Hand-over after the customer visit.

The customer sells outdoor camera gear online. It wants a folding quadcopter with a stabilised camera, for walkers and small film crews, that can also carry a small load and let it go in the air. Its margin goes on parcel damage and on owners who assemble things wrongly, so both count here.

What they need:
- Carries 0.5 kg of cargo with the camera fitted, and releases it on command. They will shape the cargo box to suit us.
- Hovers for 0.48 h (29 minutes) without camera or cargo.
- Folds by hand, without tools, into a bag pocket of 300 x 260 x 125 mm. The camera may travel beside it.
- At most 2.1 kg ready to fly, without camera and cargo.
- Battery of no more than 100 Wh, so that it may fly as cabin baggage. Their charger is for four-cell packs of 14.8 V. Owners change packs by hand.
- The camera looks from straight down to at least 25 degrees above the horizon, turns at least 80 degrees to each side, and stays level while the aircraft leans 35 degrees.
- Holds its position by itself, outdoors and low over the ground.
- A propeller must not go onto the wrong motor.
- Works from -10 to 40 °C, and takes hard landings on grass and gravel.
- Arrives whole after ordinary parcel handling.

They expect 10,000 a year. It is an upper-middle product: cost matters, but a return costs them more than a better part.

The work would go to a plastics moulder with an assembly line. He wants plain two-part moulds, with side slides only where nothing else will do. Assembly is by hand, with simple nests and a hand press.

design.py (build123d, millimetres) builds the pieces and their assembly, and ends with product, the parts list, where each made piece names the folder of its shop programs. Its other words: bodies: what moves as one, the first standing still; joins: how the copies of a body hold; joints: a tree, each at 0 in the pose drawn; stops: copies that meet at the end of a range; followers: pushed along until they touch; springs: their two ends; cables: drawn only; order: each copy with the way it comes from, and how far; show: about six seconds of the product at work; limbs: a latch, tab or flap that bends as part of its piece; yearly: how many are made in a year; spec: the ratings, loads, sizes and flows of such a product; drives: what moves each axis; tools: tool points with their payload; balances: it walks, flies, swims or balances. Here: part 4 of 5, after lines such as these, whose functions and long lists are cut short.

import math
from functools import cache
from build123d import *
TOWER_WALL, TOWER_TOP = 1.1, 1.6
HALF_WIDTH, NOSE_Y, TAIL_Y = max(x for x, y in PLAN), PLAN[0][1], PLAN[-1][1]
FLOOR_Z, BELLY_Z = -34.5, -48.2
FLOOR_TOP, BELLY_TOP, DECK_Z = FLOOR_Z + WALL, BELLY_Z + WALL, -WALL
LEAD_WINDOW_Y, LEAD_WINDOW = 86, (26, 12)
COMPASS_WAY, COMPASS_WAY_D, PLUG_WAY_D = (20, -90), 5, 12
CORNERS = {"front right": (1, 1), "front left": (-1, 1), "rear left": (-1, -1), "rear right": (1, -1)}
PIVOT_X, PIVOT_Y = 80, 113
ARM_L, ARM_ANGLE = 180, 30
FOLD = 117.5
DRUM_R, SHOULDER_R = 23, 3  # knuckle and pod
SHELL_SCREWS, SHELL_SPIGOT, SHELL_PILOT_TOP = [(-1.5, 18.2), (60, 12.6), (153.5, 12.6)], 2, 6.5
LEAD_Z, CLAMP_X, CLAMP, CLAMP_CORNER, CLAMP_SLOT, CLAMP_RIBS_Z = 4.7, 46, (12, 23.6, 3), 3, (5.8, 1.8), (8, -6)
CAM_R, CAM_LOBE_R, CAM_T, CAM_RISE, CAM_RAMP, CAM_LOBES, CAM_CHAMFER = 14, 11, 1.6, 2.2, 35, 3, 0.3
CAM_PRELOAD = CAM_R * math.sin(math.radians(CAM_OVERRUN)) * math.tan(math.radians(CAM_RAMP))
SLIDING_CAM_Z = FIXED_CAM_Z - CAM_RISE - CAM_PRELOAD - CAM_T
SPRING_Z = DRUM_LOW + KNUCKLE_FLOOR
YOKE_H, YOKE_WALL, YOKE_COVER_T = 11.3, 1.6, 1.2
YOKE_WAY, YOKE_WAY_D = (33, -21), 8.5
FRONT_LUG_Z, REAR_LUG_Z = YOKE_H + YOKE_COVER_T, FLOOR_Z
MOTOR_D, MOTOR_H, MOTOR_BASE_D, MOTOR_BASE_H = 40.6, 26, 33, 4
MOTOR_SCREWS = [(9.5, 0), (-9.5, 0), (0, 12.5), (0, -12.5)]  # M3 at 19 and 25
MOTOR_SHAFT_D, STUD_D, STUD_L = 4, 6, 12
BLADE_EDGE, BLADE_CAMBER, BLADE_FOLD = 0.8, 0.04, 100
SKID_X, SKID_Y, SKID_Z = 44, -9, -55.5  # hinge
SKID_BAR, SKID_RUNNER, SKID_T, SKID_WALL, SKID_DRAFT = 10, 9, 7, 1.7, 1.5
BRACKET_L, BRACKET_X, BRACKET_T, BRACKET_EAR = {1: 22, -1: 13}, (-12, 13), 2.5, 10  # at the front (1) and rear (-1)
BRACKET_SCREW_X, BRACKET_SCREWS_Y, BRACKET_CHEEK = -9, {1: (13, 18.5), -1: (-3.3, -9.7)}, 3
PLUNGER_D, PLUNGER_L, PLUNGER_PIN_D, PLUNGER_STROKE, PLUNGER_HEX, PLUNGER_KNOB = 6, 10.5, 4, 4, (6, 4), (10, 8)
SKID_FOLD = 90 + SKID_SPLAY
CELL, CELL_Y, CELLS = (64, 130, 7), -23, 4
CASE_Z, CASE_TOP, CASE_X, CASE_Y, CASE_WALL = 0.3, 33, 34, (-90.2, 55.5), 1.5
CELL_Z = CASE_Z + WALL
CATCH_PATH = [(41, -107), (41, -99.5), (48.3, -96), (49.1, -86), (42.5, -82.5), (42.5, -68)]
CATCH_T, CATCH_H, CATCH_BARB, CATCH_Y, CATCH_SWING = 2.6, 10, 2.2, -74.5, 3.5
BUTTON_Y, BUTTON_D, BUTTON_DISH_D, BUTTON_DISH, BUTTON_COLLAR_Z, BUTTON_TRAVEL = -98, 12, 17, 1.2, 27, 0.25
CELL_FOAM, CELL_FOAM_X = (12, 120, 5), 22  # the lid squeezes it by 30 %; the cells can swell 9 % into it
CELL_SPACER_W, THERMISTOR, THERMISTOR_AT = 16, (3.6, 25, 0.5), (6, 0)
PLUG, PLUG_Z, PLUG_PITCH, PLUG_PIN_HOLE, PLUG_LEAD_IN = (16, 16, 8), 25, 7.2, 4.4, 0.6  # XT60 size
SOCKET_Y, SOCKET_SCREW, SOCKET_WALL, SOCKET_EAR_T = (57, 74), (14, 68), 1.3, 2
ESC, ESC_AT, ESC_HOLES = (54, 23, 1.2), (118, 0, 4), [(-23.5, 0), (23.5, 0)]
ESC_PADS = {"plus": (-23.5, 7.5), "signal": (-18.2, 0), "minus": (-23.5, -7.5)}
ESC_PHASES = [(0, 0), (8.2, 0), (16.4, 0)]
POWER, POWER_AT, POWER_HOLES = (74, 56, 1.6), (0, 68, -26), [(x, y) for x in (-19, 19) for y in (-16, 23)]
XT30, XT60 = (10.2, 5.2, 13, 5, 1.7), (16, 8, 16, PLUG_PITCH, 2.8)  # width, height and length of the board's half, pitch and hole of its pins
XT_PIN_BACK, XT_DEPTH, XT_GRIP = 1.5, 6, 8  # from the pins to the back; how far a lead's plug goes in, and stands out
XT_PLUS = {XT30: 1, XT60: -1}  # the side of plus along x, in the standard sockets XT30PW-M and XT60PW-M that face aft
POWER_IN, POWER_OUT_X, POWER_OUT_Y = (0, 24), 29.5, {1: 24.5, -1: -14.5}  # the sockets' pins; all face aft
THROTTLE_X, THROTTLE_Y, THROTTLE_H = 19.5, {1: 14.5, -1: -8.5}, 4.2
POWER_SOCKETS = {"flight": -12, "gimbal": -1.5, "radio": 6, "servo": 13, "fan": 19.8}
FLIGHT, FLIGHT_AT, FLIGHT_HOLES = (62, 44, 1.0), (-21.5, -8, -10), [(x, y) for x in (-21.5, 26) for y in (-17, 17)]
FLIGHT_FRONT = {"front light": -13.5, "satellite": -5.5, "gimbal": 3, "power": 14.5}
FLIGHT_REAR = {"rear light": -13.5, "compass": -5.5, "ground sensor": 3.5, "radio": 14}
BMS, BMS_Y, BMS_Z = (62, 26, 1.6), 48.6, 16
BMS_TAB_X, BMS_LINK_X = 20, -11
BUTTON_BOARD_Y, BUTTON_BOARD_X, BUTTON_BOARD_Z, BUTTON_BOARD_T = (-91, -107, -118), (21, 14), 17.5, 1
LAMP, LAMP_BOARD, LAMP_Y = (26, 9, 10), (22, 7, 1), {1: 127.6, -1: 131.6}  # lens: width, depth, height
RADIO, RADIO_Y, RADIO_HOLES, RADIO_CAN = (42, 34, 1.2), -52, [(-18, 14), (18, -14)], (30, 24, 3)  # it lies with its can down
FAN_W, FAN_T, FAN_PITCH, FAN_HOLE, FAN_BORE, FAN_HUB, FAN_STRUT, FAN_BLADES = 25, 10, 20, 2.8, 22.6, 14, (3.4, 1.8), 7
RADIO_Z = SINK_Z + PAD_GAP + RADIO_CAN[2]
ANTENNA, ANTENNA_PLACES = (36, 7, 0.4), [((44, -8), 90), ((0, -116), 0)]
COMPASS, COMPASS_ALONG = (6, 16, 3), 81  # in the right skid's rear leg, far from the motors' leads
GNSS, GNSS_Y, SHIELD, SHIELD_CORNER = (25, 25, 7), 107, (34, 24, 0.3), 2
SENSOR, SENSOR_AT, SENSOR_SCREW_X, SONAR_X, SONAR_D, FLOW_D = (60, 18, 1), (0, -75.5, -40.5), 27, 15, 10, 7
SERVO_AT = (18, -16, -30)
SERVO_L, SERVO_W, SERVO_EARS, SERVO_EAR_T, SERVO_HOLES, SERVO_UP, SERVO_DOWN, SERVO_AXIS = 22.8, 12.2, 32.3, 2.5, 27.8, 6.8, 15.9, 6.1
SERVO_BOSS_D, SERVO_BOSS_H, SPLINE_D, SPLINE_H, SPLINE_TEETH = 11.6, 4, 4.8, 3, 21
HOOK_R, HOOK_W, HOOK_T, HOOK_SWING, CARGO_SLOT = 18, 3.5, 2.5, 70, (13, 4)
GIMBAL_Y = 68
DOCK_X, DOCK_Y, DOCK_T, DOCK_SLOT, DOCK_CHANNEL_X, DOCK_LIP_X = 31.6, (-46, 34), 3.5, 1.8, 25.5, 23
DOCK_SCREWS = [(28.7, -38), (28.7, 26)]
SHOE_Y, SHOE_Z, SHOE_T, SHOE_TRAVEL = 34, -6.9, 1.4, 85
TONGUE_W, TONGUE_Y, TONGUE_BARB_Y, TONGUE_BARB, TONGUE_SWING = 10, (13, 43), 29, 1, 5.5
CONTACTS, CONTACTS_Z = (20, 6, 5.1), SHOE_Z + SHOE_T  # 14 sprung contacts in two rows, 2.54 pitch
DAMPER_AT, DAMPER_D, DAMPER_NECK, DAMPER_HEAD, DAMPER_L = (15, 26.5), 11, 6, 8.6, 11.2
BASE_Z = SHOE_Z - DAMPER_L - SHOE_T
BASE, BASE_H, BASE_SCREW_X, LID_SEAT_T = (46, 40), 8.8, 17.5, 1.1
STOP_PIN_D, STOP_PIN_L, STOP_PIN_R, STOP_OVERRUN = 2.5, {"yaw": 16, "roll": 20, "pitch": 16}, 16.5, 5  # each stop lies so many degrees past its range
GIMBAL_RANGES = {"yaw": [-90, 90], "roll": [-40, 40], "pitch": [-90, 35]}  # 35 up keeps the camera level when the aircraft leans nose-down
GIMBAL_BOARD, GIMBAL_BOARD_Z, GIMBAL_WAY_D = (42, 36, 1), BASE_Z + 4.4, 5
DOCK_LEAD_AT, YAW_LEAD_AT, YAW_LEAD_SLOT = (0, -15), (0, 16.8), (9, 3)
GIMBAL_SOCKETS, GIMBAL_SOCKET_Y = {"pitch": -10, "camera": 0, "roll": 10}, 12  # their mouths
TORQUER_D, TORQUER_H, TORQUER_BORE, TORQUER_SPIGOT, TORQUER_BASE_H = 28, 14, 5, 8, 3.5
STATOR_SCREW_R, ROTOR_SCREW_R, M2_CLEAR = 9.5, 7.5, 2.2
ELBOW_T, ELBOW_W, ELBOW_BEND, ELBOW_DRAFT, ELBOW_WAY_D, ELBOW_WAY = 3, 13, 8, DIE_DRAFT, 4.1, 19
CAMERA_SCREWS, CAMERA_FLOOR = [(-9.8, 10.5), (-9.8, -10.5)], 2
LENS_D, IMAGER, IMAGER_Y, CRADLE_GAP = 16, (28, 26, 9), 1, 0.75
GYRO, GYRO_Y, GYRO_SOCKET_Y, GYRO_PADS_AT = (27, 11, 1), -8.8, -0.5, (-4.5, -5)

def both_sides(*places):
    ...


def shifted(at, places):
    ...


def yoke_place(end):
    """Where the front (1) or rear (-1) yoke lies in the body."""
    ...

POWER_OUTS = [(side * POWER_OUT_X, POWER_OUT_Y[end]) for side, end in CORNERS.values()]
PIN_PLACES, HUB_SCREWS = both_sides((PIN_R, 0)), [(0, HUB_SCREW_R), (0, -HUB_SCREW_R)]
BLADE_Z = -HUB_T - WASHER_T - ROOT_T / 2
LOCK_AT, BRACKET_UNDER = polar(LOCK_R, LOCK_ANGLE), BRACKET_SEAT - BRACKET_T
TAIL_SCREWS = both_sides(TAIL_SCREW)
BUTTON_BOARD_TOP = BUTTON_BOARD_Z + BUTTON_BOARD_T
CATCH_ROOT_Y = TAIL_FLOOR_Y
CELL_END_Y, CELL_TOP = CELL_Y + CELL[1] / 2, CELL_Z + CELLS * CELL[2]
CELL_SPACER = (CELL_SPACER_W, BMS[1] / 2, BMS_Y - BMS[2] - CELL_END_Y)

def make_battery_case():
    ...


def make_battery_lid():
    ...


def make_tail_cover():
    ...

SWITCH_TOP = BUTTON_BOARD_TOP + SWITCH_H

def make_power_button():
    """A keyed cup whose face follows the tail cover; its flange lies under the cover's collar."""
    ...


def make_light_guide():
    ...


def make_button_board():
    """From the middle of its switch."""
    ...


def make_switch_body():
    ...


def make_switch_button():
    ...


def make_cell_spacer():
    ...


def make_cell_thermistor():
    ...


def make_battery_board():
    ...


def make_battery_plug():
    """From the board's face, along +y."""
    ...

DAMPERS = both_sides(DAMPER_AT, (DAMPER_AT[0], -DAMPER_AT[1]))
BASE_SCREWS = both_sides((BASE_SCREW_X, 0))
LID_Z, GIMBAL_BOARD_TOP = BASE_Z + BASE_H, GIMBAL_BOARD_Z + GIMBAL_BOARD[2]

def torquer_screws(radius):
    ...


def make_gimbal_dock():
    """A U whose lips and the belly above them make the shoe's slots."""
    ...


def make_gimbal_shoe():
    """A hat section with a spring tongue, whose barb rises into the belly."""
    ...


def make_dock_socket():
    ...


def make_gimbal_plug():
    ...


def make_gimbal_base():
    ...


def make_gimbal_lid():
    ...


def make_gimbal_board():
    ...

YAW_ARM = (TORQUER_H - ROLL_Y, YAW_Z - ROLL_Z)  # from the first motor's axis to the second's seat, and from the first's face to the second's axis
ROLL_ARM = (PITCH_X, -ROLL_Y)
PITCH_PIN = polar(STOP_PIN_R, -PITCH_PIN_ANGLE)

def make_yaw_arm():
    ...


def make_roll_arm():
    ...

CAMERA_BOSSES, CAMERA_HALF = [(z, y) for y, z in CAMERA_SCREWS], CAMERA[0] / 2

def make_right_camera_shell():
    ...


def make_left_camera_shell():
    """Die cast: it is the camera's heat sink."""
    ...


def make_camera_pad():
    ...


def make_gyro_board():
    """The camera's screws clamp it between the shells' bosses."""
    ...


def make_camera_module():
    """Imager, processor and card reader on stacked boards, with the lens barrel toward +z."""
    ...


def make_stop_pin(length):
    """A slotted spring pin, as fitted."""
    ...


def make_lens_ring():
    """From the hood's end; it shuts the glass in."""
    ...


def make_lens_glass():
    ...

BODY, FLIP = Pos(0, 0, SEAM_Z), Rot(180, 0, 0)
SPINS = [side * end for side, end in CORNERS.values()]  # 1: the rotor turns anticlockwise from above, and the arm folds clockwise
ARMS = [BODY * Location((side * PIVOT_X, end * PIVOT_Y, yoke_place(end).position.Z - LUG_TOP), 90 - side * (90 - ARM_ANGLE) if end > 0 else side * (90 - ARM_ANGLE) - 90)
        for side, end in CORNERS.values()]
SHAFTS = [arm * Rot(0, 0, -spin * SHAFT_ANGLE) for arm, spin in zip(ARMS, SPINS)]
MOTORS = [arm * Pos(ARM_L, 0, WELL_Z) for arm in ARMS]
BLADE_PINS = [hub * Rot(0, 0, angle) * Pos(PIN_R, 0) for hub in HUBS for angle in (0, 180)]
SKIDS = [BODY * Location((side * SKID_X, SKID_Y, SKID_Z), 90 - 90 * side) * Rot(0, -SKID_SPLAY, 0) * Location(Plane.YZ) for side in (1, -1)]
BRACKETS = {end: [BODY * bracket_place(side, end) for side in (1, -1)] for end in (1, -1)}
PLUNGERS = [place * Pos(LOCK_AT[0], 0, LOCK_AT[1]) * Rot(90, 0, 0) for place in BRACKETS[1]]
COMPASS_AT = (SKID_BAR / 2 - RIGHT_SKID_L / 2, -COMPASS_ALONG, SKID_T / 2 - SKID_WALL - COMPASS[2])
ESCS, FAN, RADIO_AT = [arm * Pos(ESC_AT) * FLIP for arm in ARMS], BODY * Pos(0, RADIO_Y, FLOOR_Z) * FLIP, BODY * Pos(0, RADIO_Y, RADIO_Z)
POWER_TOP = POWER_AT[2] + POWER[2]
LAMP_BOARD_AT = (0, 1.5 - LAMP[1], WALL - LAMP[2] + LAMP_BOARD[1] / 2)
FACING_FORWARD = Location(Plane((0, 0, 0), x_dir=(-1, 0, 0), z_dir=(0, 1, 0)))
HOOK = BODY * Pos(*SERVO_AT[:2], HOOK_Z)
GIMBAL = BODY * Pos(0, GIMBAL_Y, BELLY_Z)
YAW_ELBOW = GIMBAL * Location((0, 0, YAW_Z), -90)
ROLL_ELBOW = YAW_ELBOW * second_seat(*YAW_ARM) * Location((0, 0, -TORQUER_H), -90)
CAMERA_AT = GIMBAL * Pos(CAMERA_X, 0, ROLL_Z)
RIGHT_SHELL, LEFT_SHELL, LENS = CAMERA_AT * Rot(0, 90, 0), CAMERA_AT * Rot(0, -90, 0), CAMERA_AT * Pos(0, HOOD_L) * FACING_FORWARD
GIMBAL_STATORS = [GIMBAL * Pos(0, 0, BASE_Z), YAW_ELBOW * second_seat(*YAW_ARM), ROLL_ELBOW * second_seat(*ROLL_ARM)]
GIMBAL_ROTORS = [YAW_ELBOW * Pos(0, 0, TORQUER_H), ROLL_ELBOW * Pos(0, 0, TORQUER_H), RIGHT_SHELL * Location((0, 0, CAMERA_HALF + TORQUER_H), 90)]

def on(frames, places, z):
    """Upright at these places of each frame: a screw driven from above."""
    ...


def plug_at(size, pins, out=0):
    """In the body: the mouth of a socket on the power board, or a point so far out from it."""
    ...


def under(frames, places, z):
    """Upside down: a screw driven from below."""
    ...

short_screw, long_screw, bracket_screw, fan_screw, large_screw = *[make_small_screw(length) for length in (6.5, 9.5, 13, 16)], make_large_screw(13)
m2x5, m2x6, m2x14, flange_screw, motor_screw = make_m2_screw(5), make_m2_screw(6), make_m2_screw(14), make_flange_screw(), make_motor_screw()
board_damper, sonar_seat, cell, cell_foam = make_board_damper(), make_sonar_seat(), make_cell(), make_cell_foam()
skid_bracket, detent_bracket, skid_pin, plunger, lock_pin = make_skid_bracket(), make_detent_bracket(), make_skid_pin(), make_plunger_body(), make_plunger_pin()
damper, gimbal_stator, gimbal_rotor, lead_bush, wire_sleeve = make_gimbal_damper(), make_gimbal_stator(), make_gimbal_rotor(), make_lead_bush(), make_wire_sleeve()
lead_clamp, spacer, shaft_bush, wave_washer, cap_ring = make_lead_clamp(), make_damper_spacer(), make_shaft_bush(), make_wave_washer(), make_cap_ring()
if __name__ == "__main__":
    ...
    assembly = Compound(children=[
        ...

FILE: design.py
        *[place * detent_bracket for place in BRACKETS[1]],  # Detent bracket
        *[place * skid_bracket for place in BRACKETS[-1]],  # Skid bracket
        *[place * Pos(0, end * BRACKET_EAR) * Rot(90 * end, 0, 0) * skid_pin for end in BRACKETS for place in BRACKETS[end]],  # Skid pin
        *[place * bracket_screw for end in BRACKETS for place in under(BRACKETS[end], [(BRACKET_SCREW_X, y) for y in BRACKET_SCREWS_Y[end]], BRACKET_UNDER)],  # Bracket screw
        *[place * plunger for place in PLUNGERS],  # Plunger body
        *[place * lock_pin for place in PLUNGERS],  # Plunger pin
        BODY * make_battery_case(),  # Battery case-1
        BODY * Pos(0, 0, CASE_TOP) * make_battery_lid(),  # Battery lid-1
        BODY * make_tail_cover(),  # Tail cover-1
        *[BODY * Pos(0, CELL_Y, CELL_Z + k * CELL[2]) * cell for k in range(CELLS)],  # Cell
        *[place * cell_foam for place in on([BODY], both_sides((CELL_FOAM_X, CELL_Y)), CELL_TOP)],  # Cell foam
        BODY * Pos(0, CELL_END_Y, BMS_Z - CELL_SPACER[1] / 2 + 0.5) * FACING_FORWARD * make_cell_spacer(),  # Cell spacer-1
        BODY * Pos(*THERMISTOR_AT, CELL_TOP) * make_cell_thermistor(),  # Cell thermistor-1
        BODY * Pos(0, BMS_Y - BMS[2], BMS_Z) * FACING_FORWARD * make_battery_board(),  # Battery board-1
        BODY * Pos(0, BMS_Y, PLUG_Z) * make_battery_plug(),  # Battery plug-1
        BODY * Pos(0, BUTTON_Y, BUTTON_BOARD_Z) * make_button_board(),  # Button board-1
        BODY * Pos(0, BUTTON_Y, BUTTON_BOARD_TOP) * make_switch_body(),  # Switch body-1
        BODY * Pos(0, BUTTON_Y, BUTTON_BOARD_TOP) * make_switch_button(),  # Switch button-1
        BODY * make_power_button(),  # Power button-1
        BODY * make_light_guide(),  # Light guide-1
        *[place * long_screw for place in under([BODY], TAIL_SCREWS, BUTTON_BOARD_Z - TOWER_TOP)],  # Tail screw
        GIMBAL * make_gimbal_dock(),  # Gimbal dock-1
        GIMBAL * Pos(0, -SHOE_Y, CONTACTS_Z) * make_dock_socket(),  # Dock socket-1
        *[place * long_screw for place in under([GIMBAL], both_sides(*DOCK_SCREWS), -DOCK_T)],  # Dock screw
        GIMBAL * make_gimbal_shoe(),  # Gimbal shoe-1
        GIMBAL * Pos(0, -SHOE_Y, CONTACTS_Z) * make_gimbal_plug(),  # Gimbal plug-1
        *[place * damper for place in on([GIMBAL], DAMPERS, SHOE_Z - DAMPER_L / 2)],  # Gimbal damper
        GIMBAL * make_gimbal_base(),  # Gimbal base-1
        GIMBAL * make_gimbal_lid(),  # Gimbal lid-1
        GIMBAL * Pos(0, 0, GIMBAL_BOARD_Z) * make_gimbal_board(),  # Gimbal board-1
        *[place * short_screw for place in on([GIMBAL], BASE_SCREWS, GIMBAL_BOARD_TOP + LID_SEAT_T)],  # Lid screw
        *[place * gimbal_stator for place in GIMBAL_STATORS],  # Gimbal stator
        *[place * gimbal_rotor for place in GIMBAL_ROTORS],  # Gimbal rotor
        *[place * m2x5 for place in on(GIMBAL_STATORS[:1], torquer_screws(STATOR_SCREW_R), CAMERA_FLOOR)],  # Yaw stator screw
        *[place * m2x6 for place in on(GIMBAL_STATORS[1:], torquer_screws(STATOR_SCREW_R), ELBOW_T)],  # Stator screw
        *[place * m2x6 for place in under(GIMBAL_ROTORS[:2], torquer_screws(ROTOR_SCREW_R), -TORQUER_H - ELBOW_T)],  # Rotor screw
        *[place * m2x5 for place in under(GIMBAL_ROTORS[2:], torquer_screws(ROTOR_SCREW_R), -TORQUER_H - CAMERA_FLOOR)],  # Pitch rotor screw
        YAW_ELBOW * make_yaw_arm(),  # Yaw arm-1
        ROLL_ELBOW * make_roll_arm(),  # Roll arm-1
        *[place * Pos(ELBOW_WAY, 0, -1.1) * lead_bush for place in GIMBAL_STATORS[1:]],  # Lead bush
        *[place * shaft_bush for place in under([YAW_ELBOW, ROLL_ELBOW], [(0, 0)], -ELBOW_T) + on(GIMBAL_STATORS[1:], [(0, 0)], ELBOW_T)],  # Shaft bush
        YAW_ELBOW * Pos(STOP_PIN_R, 0, -ELBOW_T) * make_stop_pin(STOP_PIN_L["yaw"]),  # Yaw stop pin-1
        ROLL_ELBOW * Pos(STOP_PIN_R, 0, -ELBOW_T) * make_stop_pin(STOP_PIN_L["roll"]),  # Roll stop pin-1
        GIMBAL_STATORS[2] * Pos(PITCH_PIN[0], -PITCH_PIN[1], ELBOW_T - STOP_PIN_L["pitch"]) * make_stop_pin(STOP_PIN_L["pitch"]),  # Pitch stop pin-1
        RIGHT_SHELL * make_right_camera_shell(),  # Right camera shell-1
        LEFT_SHELL * make_left_camera_shell(),  # Left camera shell-1
        *[place * long_screw for place in on([LEFT_SHELL], CAMERA_BOSSES, TOWER_TOP)],  # Camera screw
        CAMERA_AT * Pos(0, IMAGER_Y) * FACING_FORWARD * make_camera_module(),  # Camera module-1
        CAMERA_AT * Pos(-IMAGER[0] / 4, IMAGER_Y) * Rot(90, 0, 0) * make_camera_pad(),  # Camera pad-1
        RIGHT_SHELL * Pos(0, GYRO_Y) * make_gyro_board(),  # Gyro board-1
        LENS * make_lens_glass(),  # Lens glass-1
        LENS * make_lens_ring(),  # Lens ring-1
    ])


# ---------------------------------------------------------------- the product

UP, DOWN, AHEAD, AFT, RIGHT, LEFT = [0, 0, 1], [0, 0, -1], [0, 1, 0], [0, -1, 0], [1, 0, 0], [-1, 0, 0]
GREY, BLACK, BLADE_GREY = "#3d3d3f plastic", "#141414 plastic", "#2e2e30 plastic"


def numbers(vector):
    return [round(value, 4) for value in vector]


def at(frame, x=0, y=0, z=0):
    return numbers((frame * Pos(x, y, z)).position)


def along(frame, x, y, z):
    return numbers((frame * Pos(x, y, z)).position - frame.position)


def copies(name, count, group=0):
    """The copies of a piece that come so many to a group."""
    return [f"{name}-{group * count + k + 1}" for k in range(count)]


def put(names, way=None, travel=30):
    step = {"put": [names] if isinstance(names, str) else names}
    return {**step, "from": way, "travel": travel} if way else step


def cable(d, finish, *corners, radius=0):
    """A cable through corners (body, point), which are rounded to a little over three diameters."""
    radius, points = radius or 3.3 * d, [Vector(*point) for body, point in corners]
    ways = [(b - a).normalized() for a, b in zip(points, points[1:])]
    through = [(corners[0][0], points[0], ways[0])]
    for (body, _), point, a, b in zip(corners[1:], points[1:], ways, ways[1:]):
        half = math.radians(a.get_angle(b)) / 2
        back = radius * math.tan(half)
        arc = [(point - a * back, a), (point + (b - a).normalized() * radius * (1 / math.cos(half) - 1), (a + b).normalized()), (point + b * back, b)]
        through += [(body, place, way) for place, way in arc if (place - through[-1][1]).length > 0.3]
    through = [step for step in through if (step[1] - points[-1]).length > 0.3] + [(corners[-1][0], points[-1], ways[-1])]
    return {"d": d, "finish": finish, "through": [[body, numbers(place), numbers(way)] for body, place, way in through]}


def run(body, frame, *points):
    return [(body, at(frame, *point)) for point in points]


def made(material, finish):
    return {"material": material, "finish": finish}


def bought(name, finish, material, grams, threads=()):
    return {"bought": name, "finish": finish, "material": material, "grams": grams, **({"threads": list(threads)} if threads else {})}


def tapped(d, pitch, places, start, end):
    return [{"male": False, "d": d, "pitch": pitch, "from": [x, y, start], "to": [x, y, end]} for x, y in places]


MADE = {
    **dict.fromkeys(("Chassis", "Yoke", "Yoke cover", "Upper arm shell", "Lower arm shell"), made("PA6-GF30", GREY)),
    **dict.fromkeys(("Nose cover", "Middle cover", "Tail cover", "Belly shell", "Battery deck", "Pivot cap", "Pod cap", "Power button",
                     "Gimbal base", "Gimbal lid", "Right camera shell"), made("PC-ABS", GREY)),
    **dict.fromkeys(("Battery case", "Battery lid"), made("PC-ABS V0", GREY)),
    **dict.fromkeys(("Right skid", "Left skid"), made("PA6", BLACK)),
    **dict.fromkeys(("Skid bracket", "Detent bracket", "Propeller hub", "Hub plate", "Gimbal dock", "Gimbal shoe"), made("PA6-GF30", BLACK)),
    **dict.fromkeys(("Anticlockwise blade", "Clockwise blade"), made("PA6-GF30", BLADE_GREY)),
    "Latch hook": made("acetal (POM)", BLACK),
    **dict.fromkeys(("Speed controller", "Power board", "Flight board", "Battery board", "Button board", "Gimbal board", "Gyro board", "Light board"), made("FR4", "green plastic")),
    **dict.fromkeys(("Sliding cam", "Fixed cam"), made("alloy steel 42CrMo4", "steel")),  # greased, with the spring
    **dict.fromkeys(("Yaw arm", "Roll arm", "Left camera shell"), made("aluminium A380", "dark grey paint")),
    **dict.fromkeys(("Right-hand propeller cap", "Lens ring"), made("aluminium 6061-T6", "black anodised")),
    "Left-hand propeller cap": made("aluminium 6061-T6", "aluminium"),
    "Status lens": made("PC", "clear"),
    "Light guide": made("PC", "#b4dc28 plastic"),
    "Pivot shaft": made("aluminium 7075-T6", "aluminium"),
    "Detent spring": made("spring steel", "steel"),
    "Blade pin": made("stainless steel 304", "stainless steel"),
    "Heat sink": made("aluminium 6063-T6", "aluminium"),
    "Satellite shield": made("copper", "copper"),
    **dict.fromkeys(("Barometer foam", "Cell foam", "Cell spacer"), made("foam", "black foam")),
    "Lead clamp": made("rubber EPDM", "black rubber"),
}
MOTOR = "brushless outrunner motor 3510, 650 KV, 14.8 V 20 A, M6 stud of either hand"
GIMBAL_MOTOR = "brushless gimbal motor 2204, 14.8 V 0.5 A, 0.04 N m, hollow shaft, two ball bearings, Hall angle sensors"
SERVO_NAME, PLUNGER_NAME = "hobby servo micro 13 g, metal gears, 0.18 N m", "index plunger M6, pin 4, travel 4, spring 3 to 12 N, no rest position, thread locking patch"
FAN_NAME = "axial fan 25 x 25 x 10, 5 V 0.6 W, 4 m3/h"
SWITCH_NAME, CONTACTS_NAME = "tactile switch 6 x 6 x 5, surface mount, 1.6 N", "spring contact connector, 14 ways, 2.54 pitch, 2 A"
STANDARD = {  # the machine screws carry a dry thread-locking patch, which these names can't say
    "TAPPING 2.2x6.5": ("Cover screw", "Nose screw", "Power board screw", "Radio screw", "Heat sink screw", "Sensor screw", "Socket screw",
                        "Controller screw", "Lid screw"),
    "TAPPING 2.2x9.5": ("Belly screw", "Flight board screw", "Arm screw", "Camera screw", "Tail screw", "Dock screw", "Servo screw"),
    "TAPPING 2.2x13": ("Bracket screw",),
    "TAPPING 2.2x16": ("Fan screw",),
    "TAPPING 2.9x13": ("Deck screw", "Yoke screw"),
    "ISO7045 M2x5": ("Hook screw", "Yaw stator screw", "Pitch rotor screw"),
    "ISO7045 M2x6": ("Stator screw", "Rotor screw"),
    "ISO7045 M2x14": ("Hub screw",),
    "ISO7045 M2.5x12": ("Flange screw",),
    "ISO7380 M3x5": ("Motor screw",),
    "DIN6799 10": ("Pivot clip",),
    "ISO10511 M2.5": ("Blade nut",),
}
BOUGHT = {
    **{piece: {"bought": name} for name, pieces in STANDARD.items() for piece in pieces},
    "Motor base": bought(MOTOR, "black anodised", "aluminium and silicon steel", 35, tapped(3, 0.5, MOTOR_SCREWS, 0, -MOTOR_BASE_H)),
    "Motor bearing outer ring": bought(MOTOR, "steel", "bearing steel 100Cr6", 0.7),  # two 684 ZZ bearings
    "Motor bearing inner ring": bought(MOTOR, "steel", "bearing steel 100Cr6", 0.3),
    "Motor winding": bought(MOTOR, "copper", "copper wire", 15),
    "Motor bell": bought(MOTOR, "black anodised", "aluminium, steel and neodymium magnets", 31, tapped(2, 0.4, HUB_SCREWS, -MOTOR_H, 3 - MOTOR_H)
                         + [{"male": True, "d": STUD_D, "pitch": 1, "from": [0, 0, -MOTOR_H], "to": [0, 0, -MOTOR_H - STUD_L]}]),
    "Gimbal stator": bought(GIMBAL_MOTOR, "black anodised", "aluminium, silicon steel and copper", 14, tapped(2, 0.4, torquer_screws(STATOR_SCREW_R), 0, -TORQUER_BASE_H)),
    "Gimbal rotor": bought(GIMBAL_MOTOR, "dark grey anodised", "aluminium and a ring magnet", 11,
                           tapped(2, 0.4, torquer_screws(ROTOR_SCREW_R), -TORQUER_H, TORQUER_BASE_H - TORQUER_H)),
    "Servo case": bought(SERVO_NAME, "black plastic", "pa6, glass-filled", 12.7),
    "Servo output": bought(SERVO_NAME, "brass", "brass", 0.69, tapped(2, 0.4, [(0, 0)], SERVO_UP + SERVO_BOSS_H + SPLINE_H, SERVO_UP + SERVO_BOSS_H - 1.5)),
    "Plunger body": bought(PLUNGER_NAME, "blackened steel", "mild steel", 2.1, [{"male": True, "d": PLUNGER_D, "pitch": 1, "from": [0, 0, -PLUNGER_L], "to": [0, 0, 0]}]),
    "Plunger pin": bought(PLUNGER_NAME, "black plastic", "stainless steel with a pa6 knob", 1.6),
    "Fan frame": bought(FAN_NAME, "black plastic", "PBT, glass-filled, with its motor", 4.6),
    "Fan rotor": bought(FAN_NAME, "black plastic", "PBT, glass-filled, with its magnet", 3.2),
    "Switch body": bought(SWITCH_NAME, "black plastic", "pa6", 0.25),
    "Switch button": bought(SWITCH_NAME, "grey plastic", "pom", 0.034),
    "Pivot bush": bought("flanged plain bush 12 x 14 x 6, flange 20, plastic", "dark grey plastic", "acetal (POM)", 0.56),
    "Skid pin": bought("grooved pin ISO 8745 5 x 20, half-length grooves, stainless", "stainless steel", "stainless steel 303", 3),
    **{f"{axis.capitalize()} stop pin": {**bought(f"slotted spring pin ISO 8752 2.5 x {length}, heavy duty, 4.38 kN", "oiled spring steel", "spring steel", 0.023 * length), "flexible": True}
       for axis, length in STOP_PIN_L.items()},
    "Cap ring": {**bought("round wire snap ring DIN 7993 A10", "steel", "spring steel", 0.12), "flexible": True},
    "Damper spacer": bought("brass tube 3 x 2.4, 3.4 long", "brass", "brass", 0.07),
    "Shaft bush": bought("nylon shoulder washer 5 x 7.9 x 1.7, flange 10", "black plastic", "PA6", 0.11),
    "Wire sleeve": bought("nylon tube 7 x 6.3, 33.5 long", "white plastic", "PA6", 0.27),
    "Lead bush": bought("nylon tube 4 x 3.2, 5.4 long", "black plastic", "PA6", 0.03),
    "Wave washer": {**bought("wave spring 4.3 x 8 x 0.2, free height 1, 13 N at 0.7", "stainless steel", "stainless spring steel 301", 0.06), "flexible": True},
    "Blade washer": bought("PTFE washer 4.2 x 8 x 0.5", "white plastic", "PTFE", 0.04),
    "Cell": bought("lithium polymer pouch cell 7064130, 3.7 V 6700 mAh, 10 C", "aluminium", "lithium polymer", 120),
    "Cell thermistor": bought("film thermistor 10k NTC, 25 x 3.6 x 0.5, with leads", "amber plastic", "polyimide", 0.1),
    "Battery plug": bought("flanged power plug for a printed board, XT60 size, 2 poles, 60 A", "yellow plastic", "pa6 and brass", 3.7),
    "Supply socket": bought("right-angle power socket for a printed board, XT60 size, 2 poles, 60 A", "yellow plastic", "pa6 and brass", 3.6),
    "Supply plug": bought("power plug with solder cups, XT60 size, 2 poles, 60 A", "yellow plastic", "pa6 and brass", 3.3),
    "Arm socket": bought("right-angle power socket for a printed board, XT30 size, 2 poles, 30 A", "yellow plastic", "pa6 and brass", 1.2),
    "Arm plug": bought("power plug with solder cups, XT30 size, 2 poles, 30 A", "yellow plastic", "pa6 and brass", 1),
    "Battery socket": bought("power socket with two ears, XT60 size, 2 poles, 60 A", "yellow plastic", "pa6 and brass", 5),
    "Dock socket": bought(f"{CONTACTS_NAME}, sprung half", "black plastic", "pa6 and brass", 1.2),
    "Gimbal plug": bought(f"{CONTACTS_NAME}, flat half", "black plastic", "pa6 and brass", 1),
    "Radio module": bought("2.4 GHz OFDM video and control radio module, 5 V 2.5 W", "tin", "FR4 and tinned steel", 10),
    "Thermal pad": bought("self-adhesive soft acrylic thermal pad 28 x 20 x 1.5, 3 W/mK", "blue rubber", "filled acrylic rubber", 1.8),
    "Camera pad": bought("self-adhesive soft acrylic thermal pad 22 x 12 x 1.5, 3 W/mK", "blue rubber", "filled acrylic rubber", 0.85),
    "Antenna": bought("self-adhesive flexible 2.4 GHz antenna 36 x 7, coaxial lead", "black plastic", "polyimide", 0.3),
    "Compass module": bought("potted three-axis compass module 16 x 6 x 3, 3.3 V, I2C, with lead and 5-way JST SH plug", "black plastic", "FR4 and epoxy", 0.5),
    "Satellite module": bought("satellite receiver module with 25 x 25 patch antenna, 5 V 0.2 W", "beige plastic", "ceramic and FR4", 12),
    "Ground sensor": bought("optical flow and ultrasonic ground sensor module, 5 V 0.5 W", "black plastic", "FR4 and aluminium", 6),
    "Camera module": bought("4K camera module, 12 megapixels, 94 degree lens, micro-SD, 5 V 2 W", "black plastic", "FR4 and glass", 22),
    "Lens glass": bought("coated glass window 22 x 1", "clear", "glass", 0.8),
    "Sonar seat": {**bought("rubber grommet for a 14 mm hole, 14 x 10, 1.5 mm panel", "black rubber", "rubber", 1.06), "flexible": True},
    "Board damper": {**bought("silicone damper grommet for a 4 mm hole, 3 mm bore, 1 mm board", "black rubber", "silicone", 0.1), "flexible": True},
    "Gimbal damper": {**bought("silicone gimbal damper ball 11 x 17, 6 mm neck", "black rubber", "silicone", 0.8), "flexible": True},
}

bodies, joins, joints, stops, followers, springs, drives, cables, arm_groups, propeller_steps = {"frame": ["Chassis-1"]}, [], [], [], [], [], [], [], [], []
blades_folded, arms_folded = {}, {}
LEADS = {"plus": (-1, 2, "red rubber"), "signal": (0, 1.4, "white plastic"), "minus": (1, 2, "black rubber")}  # side, diameter: 18 AWG; each pair is twisted, and drawn straight
LEAD_BEND, ESC_FACE_Z, LOOP_Y = 6.4, ESC_AT[2] - ESC[2], 29
LANE_Z = {"low": -16.8, "rear": -15.2, "front": -11, "high": -3.8}


def from_the_power_board(k, lead):
    """From an arm's plug toward its yoke. The front leads lie in a loop, so that they are plugged in with the top held 70 mm up."""
    (side, end), row = list(CORNERS.values())[k], LEADS[lead][0]
    x, y, z = plug_at(XT30, POWER_OUTS[k], XT_GRIP)
    if row:
        x -= row * XT_PLUS[XT30] * XT30[3] / 2
        start = [(x, y, z), (x, y - 5, z)] + [(x, y - 15, LANE_Z["low"])] * (end > 0)
    else:
        socket = side * THROTTLE_X, POWER_AT[1] + THROTTLE_Y[end]
        x = side * (POWER_OUT_X - XT30[3])
        start = [(*socket, POWER_TOP + THROTTLE_H), (*socket, LANE_Z["rear"])] + [(x - side * 2, LOOP_Y - 3, LANE_Z["rear"])] * (end < 0)
    if end < 0:
        return start + [(x if row else side * POWER_OUT_X, 8, LANE_Z["rear"])]
    return start + [(x, LOOP_Y, start[-1][2]), (x, LOOP_Y, LANE_Z["high"]), (x, 55, LANE_Z["high"]), (x, 72, LANE_Z["front"])]


def arm_lead(k, lead):
    """From the power board through the yoke, the hollow shaft and the clamp to the speed controller. Its plug is soldered on once it is threaded."""
    (corner, (side, end)), (row, d, finish) = list(CORNERS.items())[k], LEADS[lead]
    hole, pivot = Vector(side * YOKE_WAY[0], end * (PIVOT_Y + YOKE_WAY[1])), Vector(side * PIVOT_X, end * PIVOT_Y)
    heading = (pivot - hole).normalized()
    beside = Vector(-heading.Y, heading.X) * 1.9 * row
    way, channel_z, start = hole + beside - heading * 0.8, yoke_place(end).position.Z - YOKE_H + 1.6, from_the_power_board(k, lead)
    x, y, crown, under_z = ESC_AT[0] + ESC_PADS[lead][0], -ESC_PADS[lead][1], LEAD_Z + 2 * LEAD_BEND + 0.9, ESC_FACE_Z - LEAD_BEND - 0.4
    return cable(d, finish, *run("frame", BODY, *start, (way.X, way.Y, start[-1][2]), (way.X, way.Y, channel_z), (*list(pivot + beside)[:2], channel_z)),
                 *run(f"{corner} arm", ARMS[k], (0, 1.9 * row, crown), (2 * LEAD_BEND + 0.05, 1.9 * row, crown), (2 * LEAD_BEND + 0.05, 1.9 * row, LEAD_Z),
                      (SHELL_SCREWS[1][0], 1.9 * row, LEAD_Z), (x - 14, y, under_z), (x, y, under_z), (x, y, ESC_FACE_Z)), radius=3.2 * d)


for k, (corner, (side, end)) in enumerate(CORNERS.items()):
    n, spin, arm, rotor = k + 1, SPINS[k], f"{corner} arm", f"{corner} rotor"
    upper, lower, yoke_copy = f"Upper arm shell-{n}", f"Lower arm shell-{n}", f"Yoke-{1 if end > 0 else 2}"
    bushes, outer_rings, inner_rings = [copies(name, 2, k) for name in ("Pivot bush", "Motor bearing outer ring", "Motor bearing inner ring")]
    blades = copies("Anticlockwise blade" if spin > 0 else "Clockwise blade", 2, k // 2)
    nut, washers, waves = f"{'Left' if spin > 0 else 'Right'}-hand propeller cap-{k // 2 + 1}", copies("Blade washer", 2, k), copies("Wave washer", 2, k)
    bodies[arm] = [upper, lower, *bushes, *outer_rings, *copies("Arm screw", 6, k), *copies("Controller screw", 2, k), *copies("Motor screw", 4, k),
                   *[f"{name}-{n}" for name in ("Pivot cap", "Pod cap", "Speed controller", "Lead clamp", "Detent spring", "Motor base", "Motor winding")]]
    bodies[f"{corner} cam"] = [f"Sliding cam-{n}"]
    bodies[rotor] = [f"Motor bell-{n}", f"Propeller hub-{n}", f"Hub plate-{n}", nut, f"Cap ring-{n}", *inner_rings, *washers, *waves,
                     *copies("Hub screw", 2, k), *copies("Blade nut", 2, k), *copies("Blade pin", 2, k)]
    joins += [[bushes[0], lower, "press"], [bushes[1], upper, "press"], [f"Pivot cap-{n}", upper, "snap"], [f"Pod cap-{n}", upper, "snap"],
              [f"Pivot clip-{n}", f"Pivot shaft-{n}", "snap"], [f"Wire sleeve-{n}", f"Pivot shaft-{n}", "glue"], [f"Cap ring-{n}", nut, "snap"],
              [f"Arm socket-{n}", "Power board-1", "solder"], [f"Arm plug-{n}", f"Arm socket-{n}", "press"]]
    folded = {f"{corner} outer blade": 88, f"{corner} inner blade": -96}
    blades_folded.update(folded)
    arms_folded[f"{corner} fold"] = FOLD
    joints += [
        {"name": f"{corner} fold", "type": "hinge", "on": "frame", "moves": arm, "at": at(ARMS[k]), "axis": [0, 0, -spin], "range": [0, FOLD], "after": folded,
         "holds_by": [f"Sliding cam-{n}", f"Fixed cam-{n}"]},
        {"name": f"{corner} detent", "type": "slide", "on": arm, "moves": f"{corner} cam", "at": at(ARMS[k]), "axis": DOWN,
         "range": [round(-CAM_PRELOAD, 3), round(CAM_RISE - CAM_PRELOAD, 3)]},
        {"name": rotor, "type": "hinge", "on": arm, "moves": rotor, "at": at(MOTORS[k]), "axis": [0, 0, spin]}]
    stops += [{"joint": f"{corner} fold", "at": angle, "between": [lower, yoke_copy]} for angle in (0, FOLD)]
    for blade_joint, copy, pin, friction in zip(folded, blades, BLADE_PINS[2 * k:], waves):
        bodies[blade_joint] = [copy]
        joints.append({"name": blade_joint, "type": "hinge", "on": rotor, "moves": blade_joint, "at": at(pin, z=BLADE_Z), "axis": [0, 0, spin],
                       "range": [-BLADE_FOLD, BLADE_FOLD], "holds_by": [friction, copy]})  # lightly, so that spinning up opens it
        stops += [{"joint": blade_joint, "at": angle, "between": [copy, f"Propeller hub-{n}"]} for angle in (-BLADE_FOLD, BLADE_FOLD)]
    followers.append({"joint": f"{corner} detent", "between": [f"Sliding cam-{n}", f"Fixed cam-{n}"], "toward": -1})
    springs.append({"copy": f"Detent spring-{n}", "from": [arm, at(ARMS[k], z=SPRING_Z)], "to": [f"{corner} cam", at(ARMS[k], z=SLIDING_CAM_Z)]})
    drives.append({"joint": rotor, "by": [f"Motor base-{n}", f"Motor bell-{n}"], "rated": 0.16, "peak": 0.29, "speed": 42000})  # 0.0147 N m/A; 7000 rpm
    cables += [arm_lead(k, lead) for lead in LEADS]
    for (x, y), row, finish in zip(shifted(ESC_AT, ESC_PHASES), (2.1, -2.1, 0), ("yellow rubber", "blue rubber", "black rubber")):
        cables.append(cable(1.8, finish, *run(arm, ARMS[k], (x, y, ESC_FACE_Z), (x, row, ESC_FACE_Z - LEAD_BEND), (ESC_AT[0] + ESC[0] / 2 + 1, row, ESC_FACE_Z - LEAD_BEND),
                                              (ARM_L - DRUM_R, row, LEAD_Z), (ARM_L - math.sqrt(MOTOR_BASE_D ** 2 / 4 - row ** 2), row, LEAD_Z))))
    arm_groups += [
        {"group": f"{corner} upper shell", "steps": [
            put(upper), put(bushes[1], DOWN), put([f"Motor base-{n}", f"Motor winding-{n}", f"Motor bell-{n}", *outer_rings, *inner_rings], DOWN),
            put(copies("Motor screw", 4, k), UP), put(f"Speed controller-{n}", DOWN), put(copies("Controller screw", 2, k), DOWN), put(f"Lead clamp-{n}", DOWN)]},
        {"group": arm, "steps": [  # the shaft's flange stands clocked in a nest, and a hand press holds the cams down while the clip goes in
            put(lower), put(bushes[0], DOWN),
            put(f"Pivot shaft-{n}", DOWN, 40), put(f"Detent spring-{n}", UP), put(f"Sliding cam-{n}", UP), put(f"Fixed cam-{n}", UP), put(f"Pivot clip-{n}", along(SHAFTS[k], -1, 0, 0)),
            put(f"Wire sleeve-{n}", UP, 40), put(f"@{corner} upper shell", UP, 50), put(copies("Arm screw", 6, k), DOWN), put([f"Pivot cap-{n}", f"Pod cap-{n}"], UP)]}]
    propeller_steps += [
        {"group": f"{corner} hub plate", "steps": [put(f"Hub plate-{n}"), put(nut, DOWN), put(f"Cap ring-{n}", UP)]},
        {"group": f"{corner} propeller", "steps": [
            put(f"Propeller hub-{n}"), put(copies("Blade nut", 2, k), UP), put(washers, DOWN), put(blades, DOWN), put(waves, DOWN),
            put(f"@{corner} hub plate", DOWN), put(copies("Blade pin", 2, k), DOWN)]},
        put(f"@{corner} propeller", DOWN), put(copies("Hub screw", 2, k), DOWN)]

GIMBAL_OUT = {"gimbal catch": TONGUE_SWING, "gimbal release": SHOE_TRAVEL}
skid_groups, lock_steps = [], []
for k, hand in enumerate(("right", "left")):
    n, loop, side = k + 1, f"{hand.capitalize()} skid-1", 1 - 2 * k
    compass, unlocked = ["Compass module-1"] * (side > 0), {**GIMBAL_OUT, "left skid lock": PLUNGER_STROKE}
    bodies[f"{hand} skid"], bodies[f"{hand} skid lock"] = [loop, *compass], [f"Plunger pin-{n}"]
    joins += [[f"Skid pin-{n}", f"Detent bracket-{n}", "press"], [f"Skid pin-{n + 2}", f"Skid bracket-{n}", "press"]]
    joints += [
        {"name": f"{hand} skid", "type": "hinge", "on": "frame", "moves": f"{hand} skid", "at": at(SKIDS[k]), "axis": [0, side, 0], "range": [0, SKID_FOLD],
         "after": {**unlocked, "left skid": SKID_FOLD, "right skid lock": PLUNGER_STROKE} if side > 0 else unlocked, "lifted": True, "holds_by": [f"Plunger pin-{n}", loop]},
        {"name": f"{hand} skid lock", "type": "slide", "on": "frame", "moves": f"{hand} skid lock", "at": at(PLUNGERS[k]), "axis": [0, side, 0], "range": [0, PLUNGER_STROKE]}]
    stops += [{"joint": f"{hand} skid", "at": angle, "between": [loop, f"Detent bracket-{n}"]} for angle in (0, SKID_FOLD)]
    skid_groups.append({"group": f"{hand} skid", "steps": [
        put(loop), *[put(copy, along(SKIDS[k], 0, 0, -1)) for copy in compass], put([f"Detent bracket-{n}", f"Skid bracket-{n}"], along(BRACKETS[1][k], 0.5, 0, 0.87)),
        put(f"Skid pin-{n}", along(BRACKETS[1][k], 0, 1, 0), 25), put(f"Skid pin-{n + 2}", along(BRACKETS[1][k], 0, -1, 0), 25)]})
    lock_steps.append({"put": [f"Plunger body-{n}", f"Plunger pin-{n}"], "path": [[0, side * 16, 0], [0, 0, -20]]})

bodies.update({
    "battery": ["Battery case-1", "Battery lid-1", "Tail cover-1", "Battery board-1", "Battery plug-1", "Button board-1", "Switch body-1", "Light guide-1",
                *copies("Cell", CELLS), *copies("Cell foam", 2), "Cell spacer-1", "Cell thermistor-1", *copies("Tail screw", 2)],
    "fan": ["Fan rotor-1"],
    "button": ["Power button-1", "Switch button-1"],  # the button only rests on the switch, and can lift to the cover's collar
    "latch": ["Latch hook-1", "Servo output-1", "Hook screw-1"],
    "gimbal base": ["Gimbal shoe-1", "Gimbal plug-1", "Gimbal base-1", "Gimbal lid-1", "Gimbal board-1", "Gimbal stator-1", *copies("Gimbal damper", 4),
                    *copies("Lid screw", 2), *copies("Yaw stator screw", 3)],  # the base floats a little on its dampers
    "yaw arm": ["Yaw arm-1", "Yaw stop pin-1", "Lead bush-1", "Shaft bush-1", "Shaft bush-3", "Gimbal rotor-1", "Gimbal stator-2", *copies("Rotor screw", 3), *copies("Stator screw", 3)],
    "roll arm": ["Roll arm-1", "Roll stop pin-1", "Pitch stop pin-1", "Lead bush-2", "Shaft bush-2", "Shaft bush-4", "Gimbal rotor-2", "Gimbal stator-3", *copies("Rotor screw", 3, 1), *copies("Stator screw", 3, 1)],
    "camera": ["Right camera shell-1", "Left camera shell-1", "Gimbal rotor-3", "Camera module-1", "Camera pad-1", "Gyro board-1", "Lens glass-1", "Lens ring-1",
               *copies("Camera screw", 2), *copies("Pitch rotor screw", 3)]})
joins += [
    *[[copy, "Chassis-1", "glue"] for copy in (*copies("Status lens", 2), *copies("Antenna", 2))], ["Compass module-1", "Right skid-1", "glue"],
    *[[f"Yoke cover-{n}", f"Yoke-{n}", "weld"] for n in (1, 2)],  # ultrasonic, along rim and ribs
    ["Satellite shield-1", "Yoke-1", "glue"], ["Satellite module-1", "Satellite shield-1", "glue"], ["Barometer foam-1", "Flight board-1", "glue"],
    ["Thermal pad-1", "Heat sink-1", "glue"], ["Camera pad-1", "Camera module-1", "glue"], *[["Cell spacer-1", copy, "glue"] for copy in ("Battery board-1", "Cell-1")],
    *[[copy, f"Cell-{CELLS}", "glue"] for copy in (*copies("Cell foam", 2), "Cell thermistor-1")],
    *[[copy, "Flight board-1", "snap"] for copy in copies("Board damper", 4)], *[[copy, "Belly shell-1", "snap"] for copy in copies("Sonar seat", 2)],
    *[[*pair, "glue"] for pair in zip(copies("Cell", CELLS), ["Battery case-1", *copies("Cell", CELLS)])],  # double-sided tape, as under the antennas, foam, shield and pad
    ["Battery lid-1", "Battery case-1", "weld"],  # ultrasonic; drawn as welded, without the ridge that melts
    ["Battery plug-1", "Battery board-1", "solder"], ["Switch body-1", "Button board-1", "solder"], ["Supply socket-1", "Power board-1", "solder"], ["Supply plug-1", "Supply socket-1", "press"],
    ["Yaw stop pin-1", "Yaw arm-1", "press"], ["Roll stop pin-1", "Roll arm-1", "press"], ["Pitch stop pin-1", "Roll arm-1", "press"],
    *[[bush, elbow_copy, "glue"] for n, elbow_copy in enumerate(("Yaw arm-1", "Roll arm-1"), 1) for bush in (f"Lead bush-{n}", f"Shaft bush-{n}", f"Shaft bush-{n + 2}")],
    ["Camera module-1", "Right camera shell-1", "glue"],
    ["Dock socket-1", "Gimbal dock-1", "glue"], ["Gimbal plug-1", "Gimbal shoe-1", "glue"], ["Lens ring-1", "Right camera shell-1", "glue"],
    *[[copy, plate, "snap"] for copy in copies("Gimbal damper", 4) for plate in ("Gimbal base-1", "Gimbal shoe-1")]]
joints += [
    {"name": "battery", "type": "slide", "on": "frame", "moves": "battery", "at": at(BODY), "axis": AFT, "range": [0, 200], "comes_out": True,
     "after": {"right battery catch": CATCH_SWING, "left battery catch": CATCH_SWING}},
    {"name": "power button", "type": "slide", "on": "battery", "moves": "button", "at": at(BODY, 0, BUTTON_Y, SWITCH_TOP), "axis": DOWN, "range": [0, BUTTON_TRAVEL]},
    {"name": "fan", "type": "hinge", "on": "frame", "moves": "fan", "at": at(FAN), "axis": UP},
    {"name": "cargo latch", "type": "hinge", "on": "frame", "moves": "latch", "at": at(HOOK), "axis": UP, "range": [0, HOOK_SWING]},
    {"name": "gimbal release", "type": "slide", "on": "frame", "moves": "gimbal base", "at": at(GIMBAL), "axis": AHEAD, "range": [0, SHOE_TRAVEL], "comes_out": True,
     "after": {"gimbal catch": TONGUE_SWING}},
    {"name": "gimbal yaw", "type": "hinge", "on": "gimbal base", "moves": "yaw arm", "at": at(YAW_ELBOW), "axis": UP, "range": GIMBAL_RANGES["yaw"]},
    {"name": "gimbal roll", "type": "hinge", "on": "yaw arm", "moves": "roll arm", "at": at(ROLL_ELBOW), "axis": AHEAD, "range": GIMBAL_RANGES["roll"]},
    {"name": "gimbal pitch", "type": "hinge", "on": "roll arm", "moves": "camera", "at": at(GIMBAL_STATORS[2]), "axis": RIGHT, "range": GIMBAL_RANGES["pitch"]}]
stops += [{"joint": "battery", "at": 0, "between": ["Battery case-1", "Battery deck-1"]}, {"joint": "gimbal release", "at": 0, "between": ["Gimbal shoe-1", "Gimbal dock-1"]},
          {"joint": "power button", "at": BUTTON_TRAVEL, "between": ["Switch button-1", "Switch body-1"]}]
drives += [{"joint": f"gimbal {axis}", "by": [f"Gimbal stator-{n}", f"Gimbal rotor-{n}"], "rated": 0.03, "peak": 0.04, "speed": 90} for n, axis in enumerate(("yaw", "roll", "pitch"), 1)]
drives.append({"joint": "cargo latch", "by": ["Servo case-1", "Servo output-1"], "rated": 0.06, "peak": 0.18, "speed": 600})
limbs = [{"name": f"{hand} battery catch", "of": "Battery case-1", "at": at(BODY, side * CATCH_PATH[0][0], CATCH_ROOT_Y), "axis": [0, 0, side], "range": [0, CATCH_SWING],
          "box": [[min(side * (CASE_X + 3), side * HALF_WIDTH), CATCH_ROOT_Y + 0.2, 0], [max(side * (CASE_X + 3), side * HALF_WIDTH), CATCH_PATH[-1][1] + 3, CATCH_H + 1]]}
         for hand, side in (("right", 1), ("left", -1))]
limbs.append({"name": "gimbal catch", "of": "Gimbal shoe-1", "at": at(GIMBAL, 0, TONGUE_Y[0], SHOE_Z + SHOE_T / 2), "axis": LEFT, "range": [0, TONGUE_SWING],
              "box": [[-TONGUE_W / 2 - 0.5, TONGUE_Y[0] + 0.2, SHOE_Z - 1], [TONGUE_W / 2 + 0.5, TONGUE_Y[1] + 1, TONGUE_BARB + 1]]})


def flight_socket(name, edge):
    """The mouth of a socket on the flight board's front (1) or rear (-1) edge, and a point a little way out from it."""
    x, y = FLIGHT_AT[0] + (FLIGHT_FRONT if edge > 0 else FLIGHT_REAR)[name], FLIGHT_AT[1] + edge * FLIGHT[1] / 2
    return [(x, y + edge * out, SOCKET_LINE_Z) for out in (-1, 5)]


def power_socket(name):
    return [(POWER_SOCKETS[name], POWER_AT[1] - POWER[1] / 2 - out, POWER_TOP + 1.4) for out in (-1, 5)]


def dock_end(x, z):
    """Down through the floor, and in a loop under it, which lets the dock's socket hang out of the belly."""
    y, over, low = GIMBAL_Y - SHOE_Y - CONTACTS[1] / 2, FLOOR_Z - 2, BELLY_TOP + 2.6
    return [(x, y - 3, z), (x, y - 3, over), (x, y + 15, over), (x, y + 15, low), (x, y, low), (x, y, BELLY_Z + CONTACTS_Z + CONTACTS[2])]


def radio_end(x, z):
    return [(x, RADIO_Y + RADIO[1] / 2 - 1.5, height) for height in (z, RADIO_Z + RADIO[2] * (z > RADIO_Z))]


def lamp_end(end):
    return [(-4 * end, end * (LAMP_Y[end] + LAMP_BOARD_AT[1] - out), LAMP_BOARD_AT[2]) for out in (10, 0)]


def harness(*points, body="frame", frame=BODY, d=0.9):
    """A ribbon of several cores, drawn as its two outer ones"""
    return [cable(d, finish, *run(body, frame, *[(x + side * d / 2, y, z) for x, y, z in points])) for side, finish in ((1, "red plastic"), (-1, "black plastic"))]


def coax(*points):
    return cable(1.1, "black plastic", *run("frame", BODY, *points))


def round_the_elbow(body, frame, reach, drop, y, y_out):
    """From a hollow shaft along a gimbal arm, out through its hole and into the next hollow shaft."""
    inside, outside = -ELBOW_T - 4.2, reach + ELBOW_T + 5
    return run(body, frame, (0, y, inside), (reach - 12, y, inside), (reach - 5, y_out, ELBOW_WAY - drop), (outside, y_out, ELBOW_WAY - drop), (outside, y_out, -drop))


def to_the_stator(body, frame, reach, drop, y):
    """From a hollow shaft along a gimbal arm to the next motor's base."""
    x = reach - TORQUER_BASE_H / 2 - 0.6
    return run(body, frame, (0, y, -ELBOW_T - 4.2), (x, y, -ELBOW_T - 4.2), (x, y, math.sqrt(TORQUER_D ** 2 / 4 - y ** 2) - drop))


def from_the_gimbal_board(name, x, beside=0):
    socket_x = GIMBAL_SOCKETS[name] + beside
    return run("gimbal base", GIMBAL, (socket_x, GIMBAL_SOCKET_Y, GIMBAL_BOARD_TOP + 0.9), (socket_x, GIMBAL_SOCKET_Y - 4, GIMBAL_BOARD_TOP + 2), (x, 0, GIMBAL_BOARD_TOP + 2))


def supply_lead(side, finish):
    """14 AWG, from the battery's socket through the deck to the power board, in a loop like the front arms' leads."""
    x, lane, (_, y, z) = side * PLUG_PITCH / 2, -9 + 1.8 * side, plug_at(XT60, POWER_IN, XT_GRIP)
    cup_x = XT_PLUS[XT60] * x
    return cable(3.3, finish, *run("frame", BODY, (x, SOCKET_Y[1], PLUG_Z), (x, LEAD_WINDOW_Y, PLUG_Z), (x, LEAD_WINDOW_Y, lane), (21, 62, lane), (21, LOOP_Y - 1, lane),
                                   (-1, LOOP_Y - 1, lane), (cup_x, y - 9, z), (cup_x, y, z)), radius=10.5)


SOCKET_LINE_Z, COAX_Z, FFC_Z = FLIGHT_AT[2] + FLIGHT[2] + 1.4, RADIO_Z + RADIO[2] / 2, CASE_TOP - 0.75
CHANNEL_Z, GYRO_LEAD_Z = 1.3 - SKID_T / 2, GYRO[2] + 0.9
# Supply rails
#   14.8 V, 60 A peak: four cells with a thermistor, battery board (two 30 A fuses side by side, protection, cell balancing and power switch), XT60 plug, 14 AWG leads,
#     XT60 plug, power board with its current shunt
#   14.8 V, 20 A peak each, which the flight board holds to 60 A in all and to short bursts: power board with a 25 A fuse for each arm, XT30 plug, 18 AWG leads through each pivot,
#     speed controller, three phase leads, rotor motor (sensorless; no brake or encoder)
#   14.8 V, 2 A: power board, fuse, dock contacts, gimbal board; it drives each gimbal motor, and reads its Hall sensors, by a seven-cored lead
#   5 V, 3 A from the power board's converter: flight board, radio, fan, servo, satellite module, ground sensor and status lights
#   5 V and 3.3 V from the gimbal board, by two four-cored leads to the gyro board: the camera's inertial sensor, by which it is steadied and levelled, and the camera
#   3.3 V, 0.3 A from the flight board's regulator, which the 5 V or the USB socket feeds, each by a diode: processor, inertial sensor, barometer and compass
# The flight board commands the speed controllers and the servo by way of the power board.
# The power button wakes the battery's protection from its first cell; pressed again, it opens the battery's switch and so cuts all drives.
cables += [
    supply_lead(1, "red rubber"), supply_lead(-1, "black rubber"),
    *[cable(0.3, "nickel", *run("battery", BODY, (x, CELL_END_Y, CELL_Z + (k + 0.5) * CELL[2]), (x, BMS_Y - BMS[2], CELL_Z + (k + 0.5) * CELL[2])))
      for k in range(CELLS) for x in (BMS_TAB_X, -BMS_TAB_X)],  # the cells' flat tabs, by their thickness
    *harness((BMS_LINK_X, BUTTON_BOARD_Y[0] - 2.5, BUTTON_BOARD_TOP), (BMS_LINK_X, BUTTON_BOARD_Y[0] - 2.5, FFC_Z), (BMS_LINK_X, BMS_Y - 5, FFC_Z),
             (BMS_LINK_X, BMS_Y - 5, BMS_Z), (BMS_LINK_X, BMS_Y - BMS[2], BMS_Z), body="battery", d=0.8),
    cable(0.6, "white plastic", *run("battery", BODY, (THERMISTOR_AT[0], THERMISTOR_AT[1] + THERMISTOR[1] / 2, CELL_TOP + THERMISTOR[2] / 2), (-BMS_LINK_X, CELL_END_Y - 8, FFC_Z),
                                     (-BMS_LINK_X, BMS_Y - 5, FFC_Z), (-BMS_LINK_X, BMS_Y - 5, BMS_Z), (-BMS_LINK_X, BMS_Y - BMS[2], BMS_Z))),
    *harness(*flight_socket("power", 1), *power_socket("flight")[::-1], d=1.2),
    *harness(*flight_socket("front light", 1), (-13, 60, LAMP_BOARD_AT[2]), (-13, 98, LAMP_BOARD_AT[2]), *lamp_end(1)),
    *harness(*flight_socket("rear light", -1)[:1], (FLIGHT_AT[0] + FLIGHT_REAR["rear light"], -72, SOCKET_LINE_Z), *lamp_end(-1)),
    *harness(*flight_socket("satellite", 1), (-9, 54, SOCKET_LINE_Z), (-9, LEAD_WINDOW_Y, SOCKET_LINE_Z), (-9, LEAD_WINDOW_Y, FRONT_LUG_Z + 2), (-9, GNSS_Y - GNSS[1] / 2, FRONT_LUG_Z + 2)),
    cable(1.2, "black plastic", *run("frame", BODY, flight_socket("compass", -1)[0], (FLIGHT_AT[0] + FLIGHT_REAR["compass"], -66, SOCKET_LINE_Z), (14, -82, SOCKET_LINE_Z),
                                     (14, -82, FLOOR_Z - 2.5), (*COMPASS_WAY, FLOOR_Z - 2.5), (*COMPASS_WAY, SKID_Z - 7)),
          *run("right skid", SKIDS[0], *[(COMPASS_AT[0], y, z) for y, z in ((-16, -SKID_T), (-28, CHANNEL_Z), (-68, CHANNEL_Z), (COMPASS[1] / 2 - COMPASS_ALONG, COMPASS_AT[2] + 0.7))])),
    *harness(flight_socket("ground sensor", -1)[0], (-18, -72, SOCKET_LINE_Z), (-12, -82, SOCKET_LINE_Z), (-12, -82, SENSOR_AT[2] + SENSOR[2])),
    *harness(*flight_socket("radio", -1)[:1], *radio_end(FLIGHT_AT[0] + FLIGHT_REAR["radio"], SOCKET_LINE_Z)),
    *harness(*flight_socket("gimbal", 1), (-18.5, 19, -28), *dock_end(-5, -28)),
    *harness(*power_socket("gimbal")[:1], *dock_end(POWER_SOCKETS["gimbal"], POWER_TOP + 1.4), d=1.2),
    *harness(*power_socket("radio"), (9.6, 20, POWER_TOP + 1.4), *radio_end(9.6, POWER_TOP + 1.4)),
    *harness(*dock_end(3, -29)[::-1], (-1, 18, -29), *radio_end(-1, -21)),
    *harness(*power_socket("fan"), (9, 27, -27), (9, 27, FLOOR_Z - 2.5), (9, -26, FLOOR_Z - 2.5), (0, -34, FLOOR_Z - 2.5), (0, RADIO_Y + FAN_W / 2, FLOOR_Z - 2.5)),
    *harness(*power_socket("servo"), (SERVO_AT[0], 18, SERVO_AT[2] + SERVO_DOWN - 4), (SERVO_AT[0], SERVO_AT[1] + SERVO_AXIS, SERVO_AT[2] + SERVO_DOWN - 4)),
    coax((RADIO[0] / 2, -47, COAX_Z), (44, -47, COAX_Z), (44, -24, COAX_Z), (44, -24, FLOOR_TOP + ANTENNA[2])),
    coax((11, RADIO_Y - RADIO[1] / 2, COAX_Z), (11, ANTENNA_PLACES[1][0][1], COAX_Z), (11, ANTENNA_PLACES[1][0][1], FLOOR_TOP + ANTENNA[2])),
    *harness((0, CONTACTS[1] - SHOE_Y, CONTACTS_Z + 2.4), (*DOCK_LEAD_AT, CONTACTS_Z + 2.4), (*DOCK_LEAD_AT, GIMBAL_BOARD_TOP), body="gimbal base", frame=GIMBAL, d=1.2),
    cable(0.7, "black plastic", *run("gimbal base", GIMBAL, (0, TORQUER_D / 2, GIMBAL_BOARD_Z - 0.9), (*YAW_LEAD_AT, GIMBAL_BOARD_Z - 0.9), (*YAW_LEAD_AT, BASE_Z - 2.2),
                                     (0, TORQUER_D / 2, BASE_Z - 2.2))),  # flat, by its thickness
    # These are threaded through the hollow shafts with their crimped contacts bare, which are then latched into the plugs at the gimbal board
    cable(1.2, "black plastic", *from_the_gimbal_board("roll", 1.6), *to_the_stator("yaw arm", YAW_ELBOW, *YAW_ARM, 1.6)),
    cable(1.2, "black plastic", *from_the_gimbal_board("pitch", -1.6), *round_the_elbow("yaw arm", YAW_ELBOW, *YAW_ARM, -1.6, -0.9), *to_the_stator("roll arm", ROLL_ELBOW, *ROLL_ARM, 1.6)),
    *[cable(0.8, "black plastic", *from_the_gimbal_board("camera", y, y), *round_the_elbow("yaw arm", YAW_ELBOW, *YAW_ARM, y, y + 0.6), *round_the_elbow("roll arm", ROLL_ELBOW, *ROLL_ARM, y, y),
            *run("camera", RIGHT_SHELL, (y, 0, GYRO_LEAD_Z), (y, GYRO_Y + GYRO_SOCKET_Y, GYRO_LEAD_Z))) for y in (-0.45, 0.45)],
    *harness((*GYRO_PADS_AT, GYRO[2]), (*GYRO_PADS_AT, GYRO[2] + 4), (GYRO_PADS_AT[0], IMAGER_Y, GYRO[2] + 4), body="camera", frame=RIGHT_SHELL, d=0.6),
]

order = [
    *arm_groups, *skid_groups,
    *[{"group": f"{name} yoke", "steps": [put(f"Yoke-{n}"), put(f"Yoke cover-{n}", DOWN), put([f"@{name} right arm", f"@{name} left arm"], UP), put(copies("Flange screw", 6, n - 1), DOWN)]}
      for n, name in enumerate(("front", "rear"), 1)],
    {"group": "top", "steps": [
        put("Battery deck-1"), put("Battery socket-1", UP), put(copies("Socket screw", 2), UP), put("@front yoke", UP, 50), put("Satellite shield-1", UP), put("Satellite module-1", UP),
        put("Nose cover-1", UP, 50), put(copies("Nose screw", 2), DOWN, 50), put("Middle cover-1", UP, 50), put(copies("Cover screw", 4), DOWN, 40)]},
    {"group": "power board", "steps": [put("Power board-1"), put(["Supply socket-1", *copies("Arm socket", 4)], UP)]},
    {"group": "flight board", "steps": [put("Flight board-1"), put(copies("Board damper", 4), UP), put(copies("Damper spacer", 4), UP), put("Barometer foam-1", UP)]},
    {"group": "belly", "steps": [put("Belly shell-1"), put(copies("Sonar seat", 2), UP), put("Ground sensor-1", UP), put(copies("Sensor screw", 2), UP)]},
    {"group": "dock", "steps": [put("Gimbal dock-1"), put("Dock socket-1", UP)]},
    {"group": "camera", "steps": [
        put("Right camera shell-1"), put(["Gimbal stator-3", "Gimbal rotor-3"], RIGHT), put(copies("Pitch rotor screw", 3), LEFT), put("Camera module-1", LEFT, 40),
        put("Camera pad-1", AFT), put("Gyro board-1", LEFT), put("Left camera shell-1", LEFT), put(copies("Camera screw", 2), LEFT), put("Lens glass-1", AHEAD), put("Lens ring-1", AHEAD)]},
    {"group": "yaw arm", "steps": [put("Yaw arm-1"), put("Yaw stop pin-1", UP)]},
    {"group": "roll arm", "steps": [put("Roll arm-1"), put("Roll stop pin-1", AFT), put("Pitch stop pin-1", RIGHT)]},
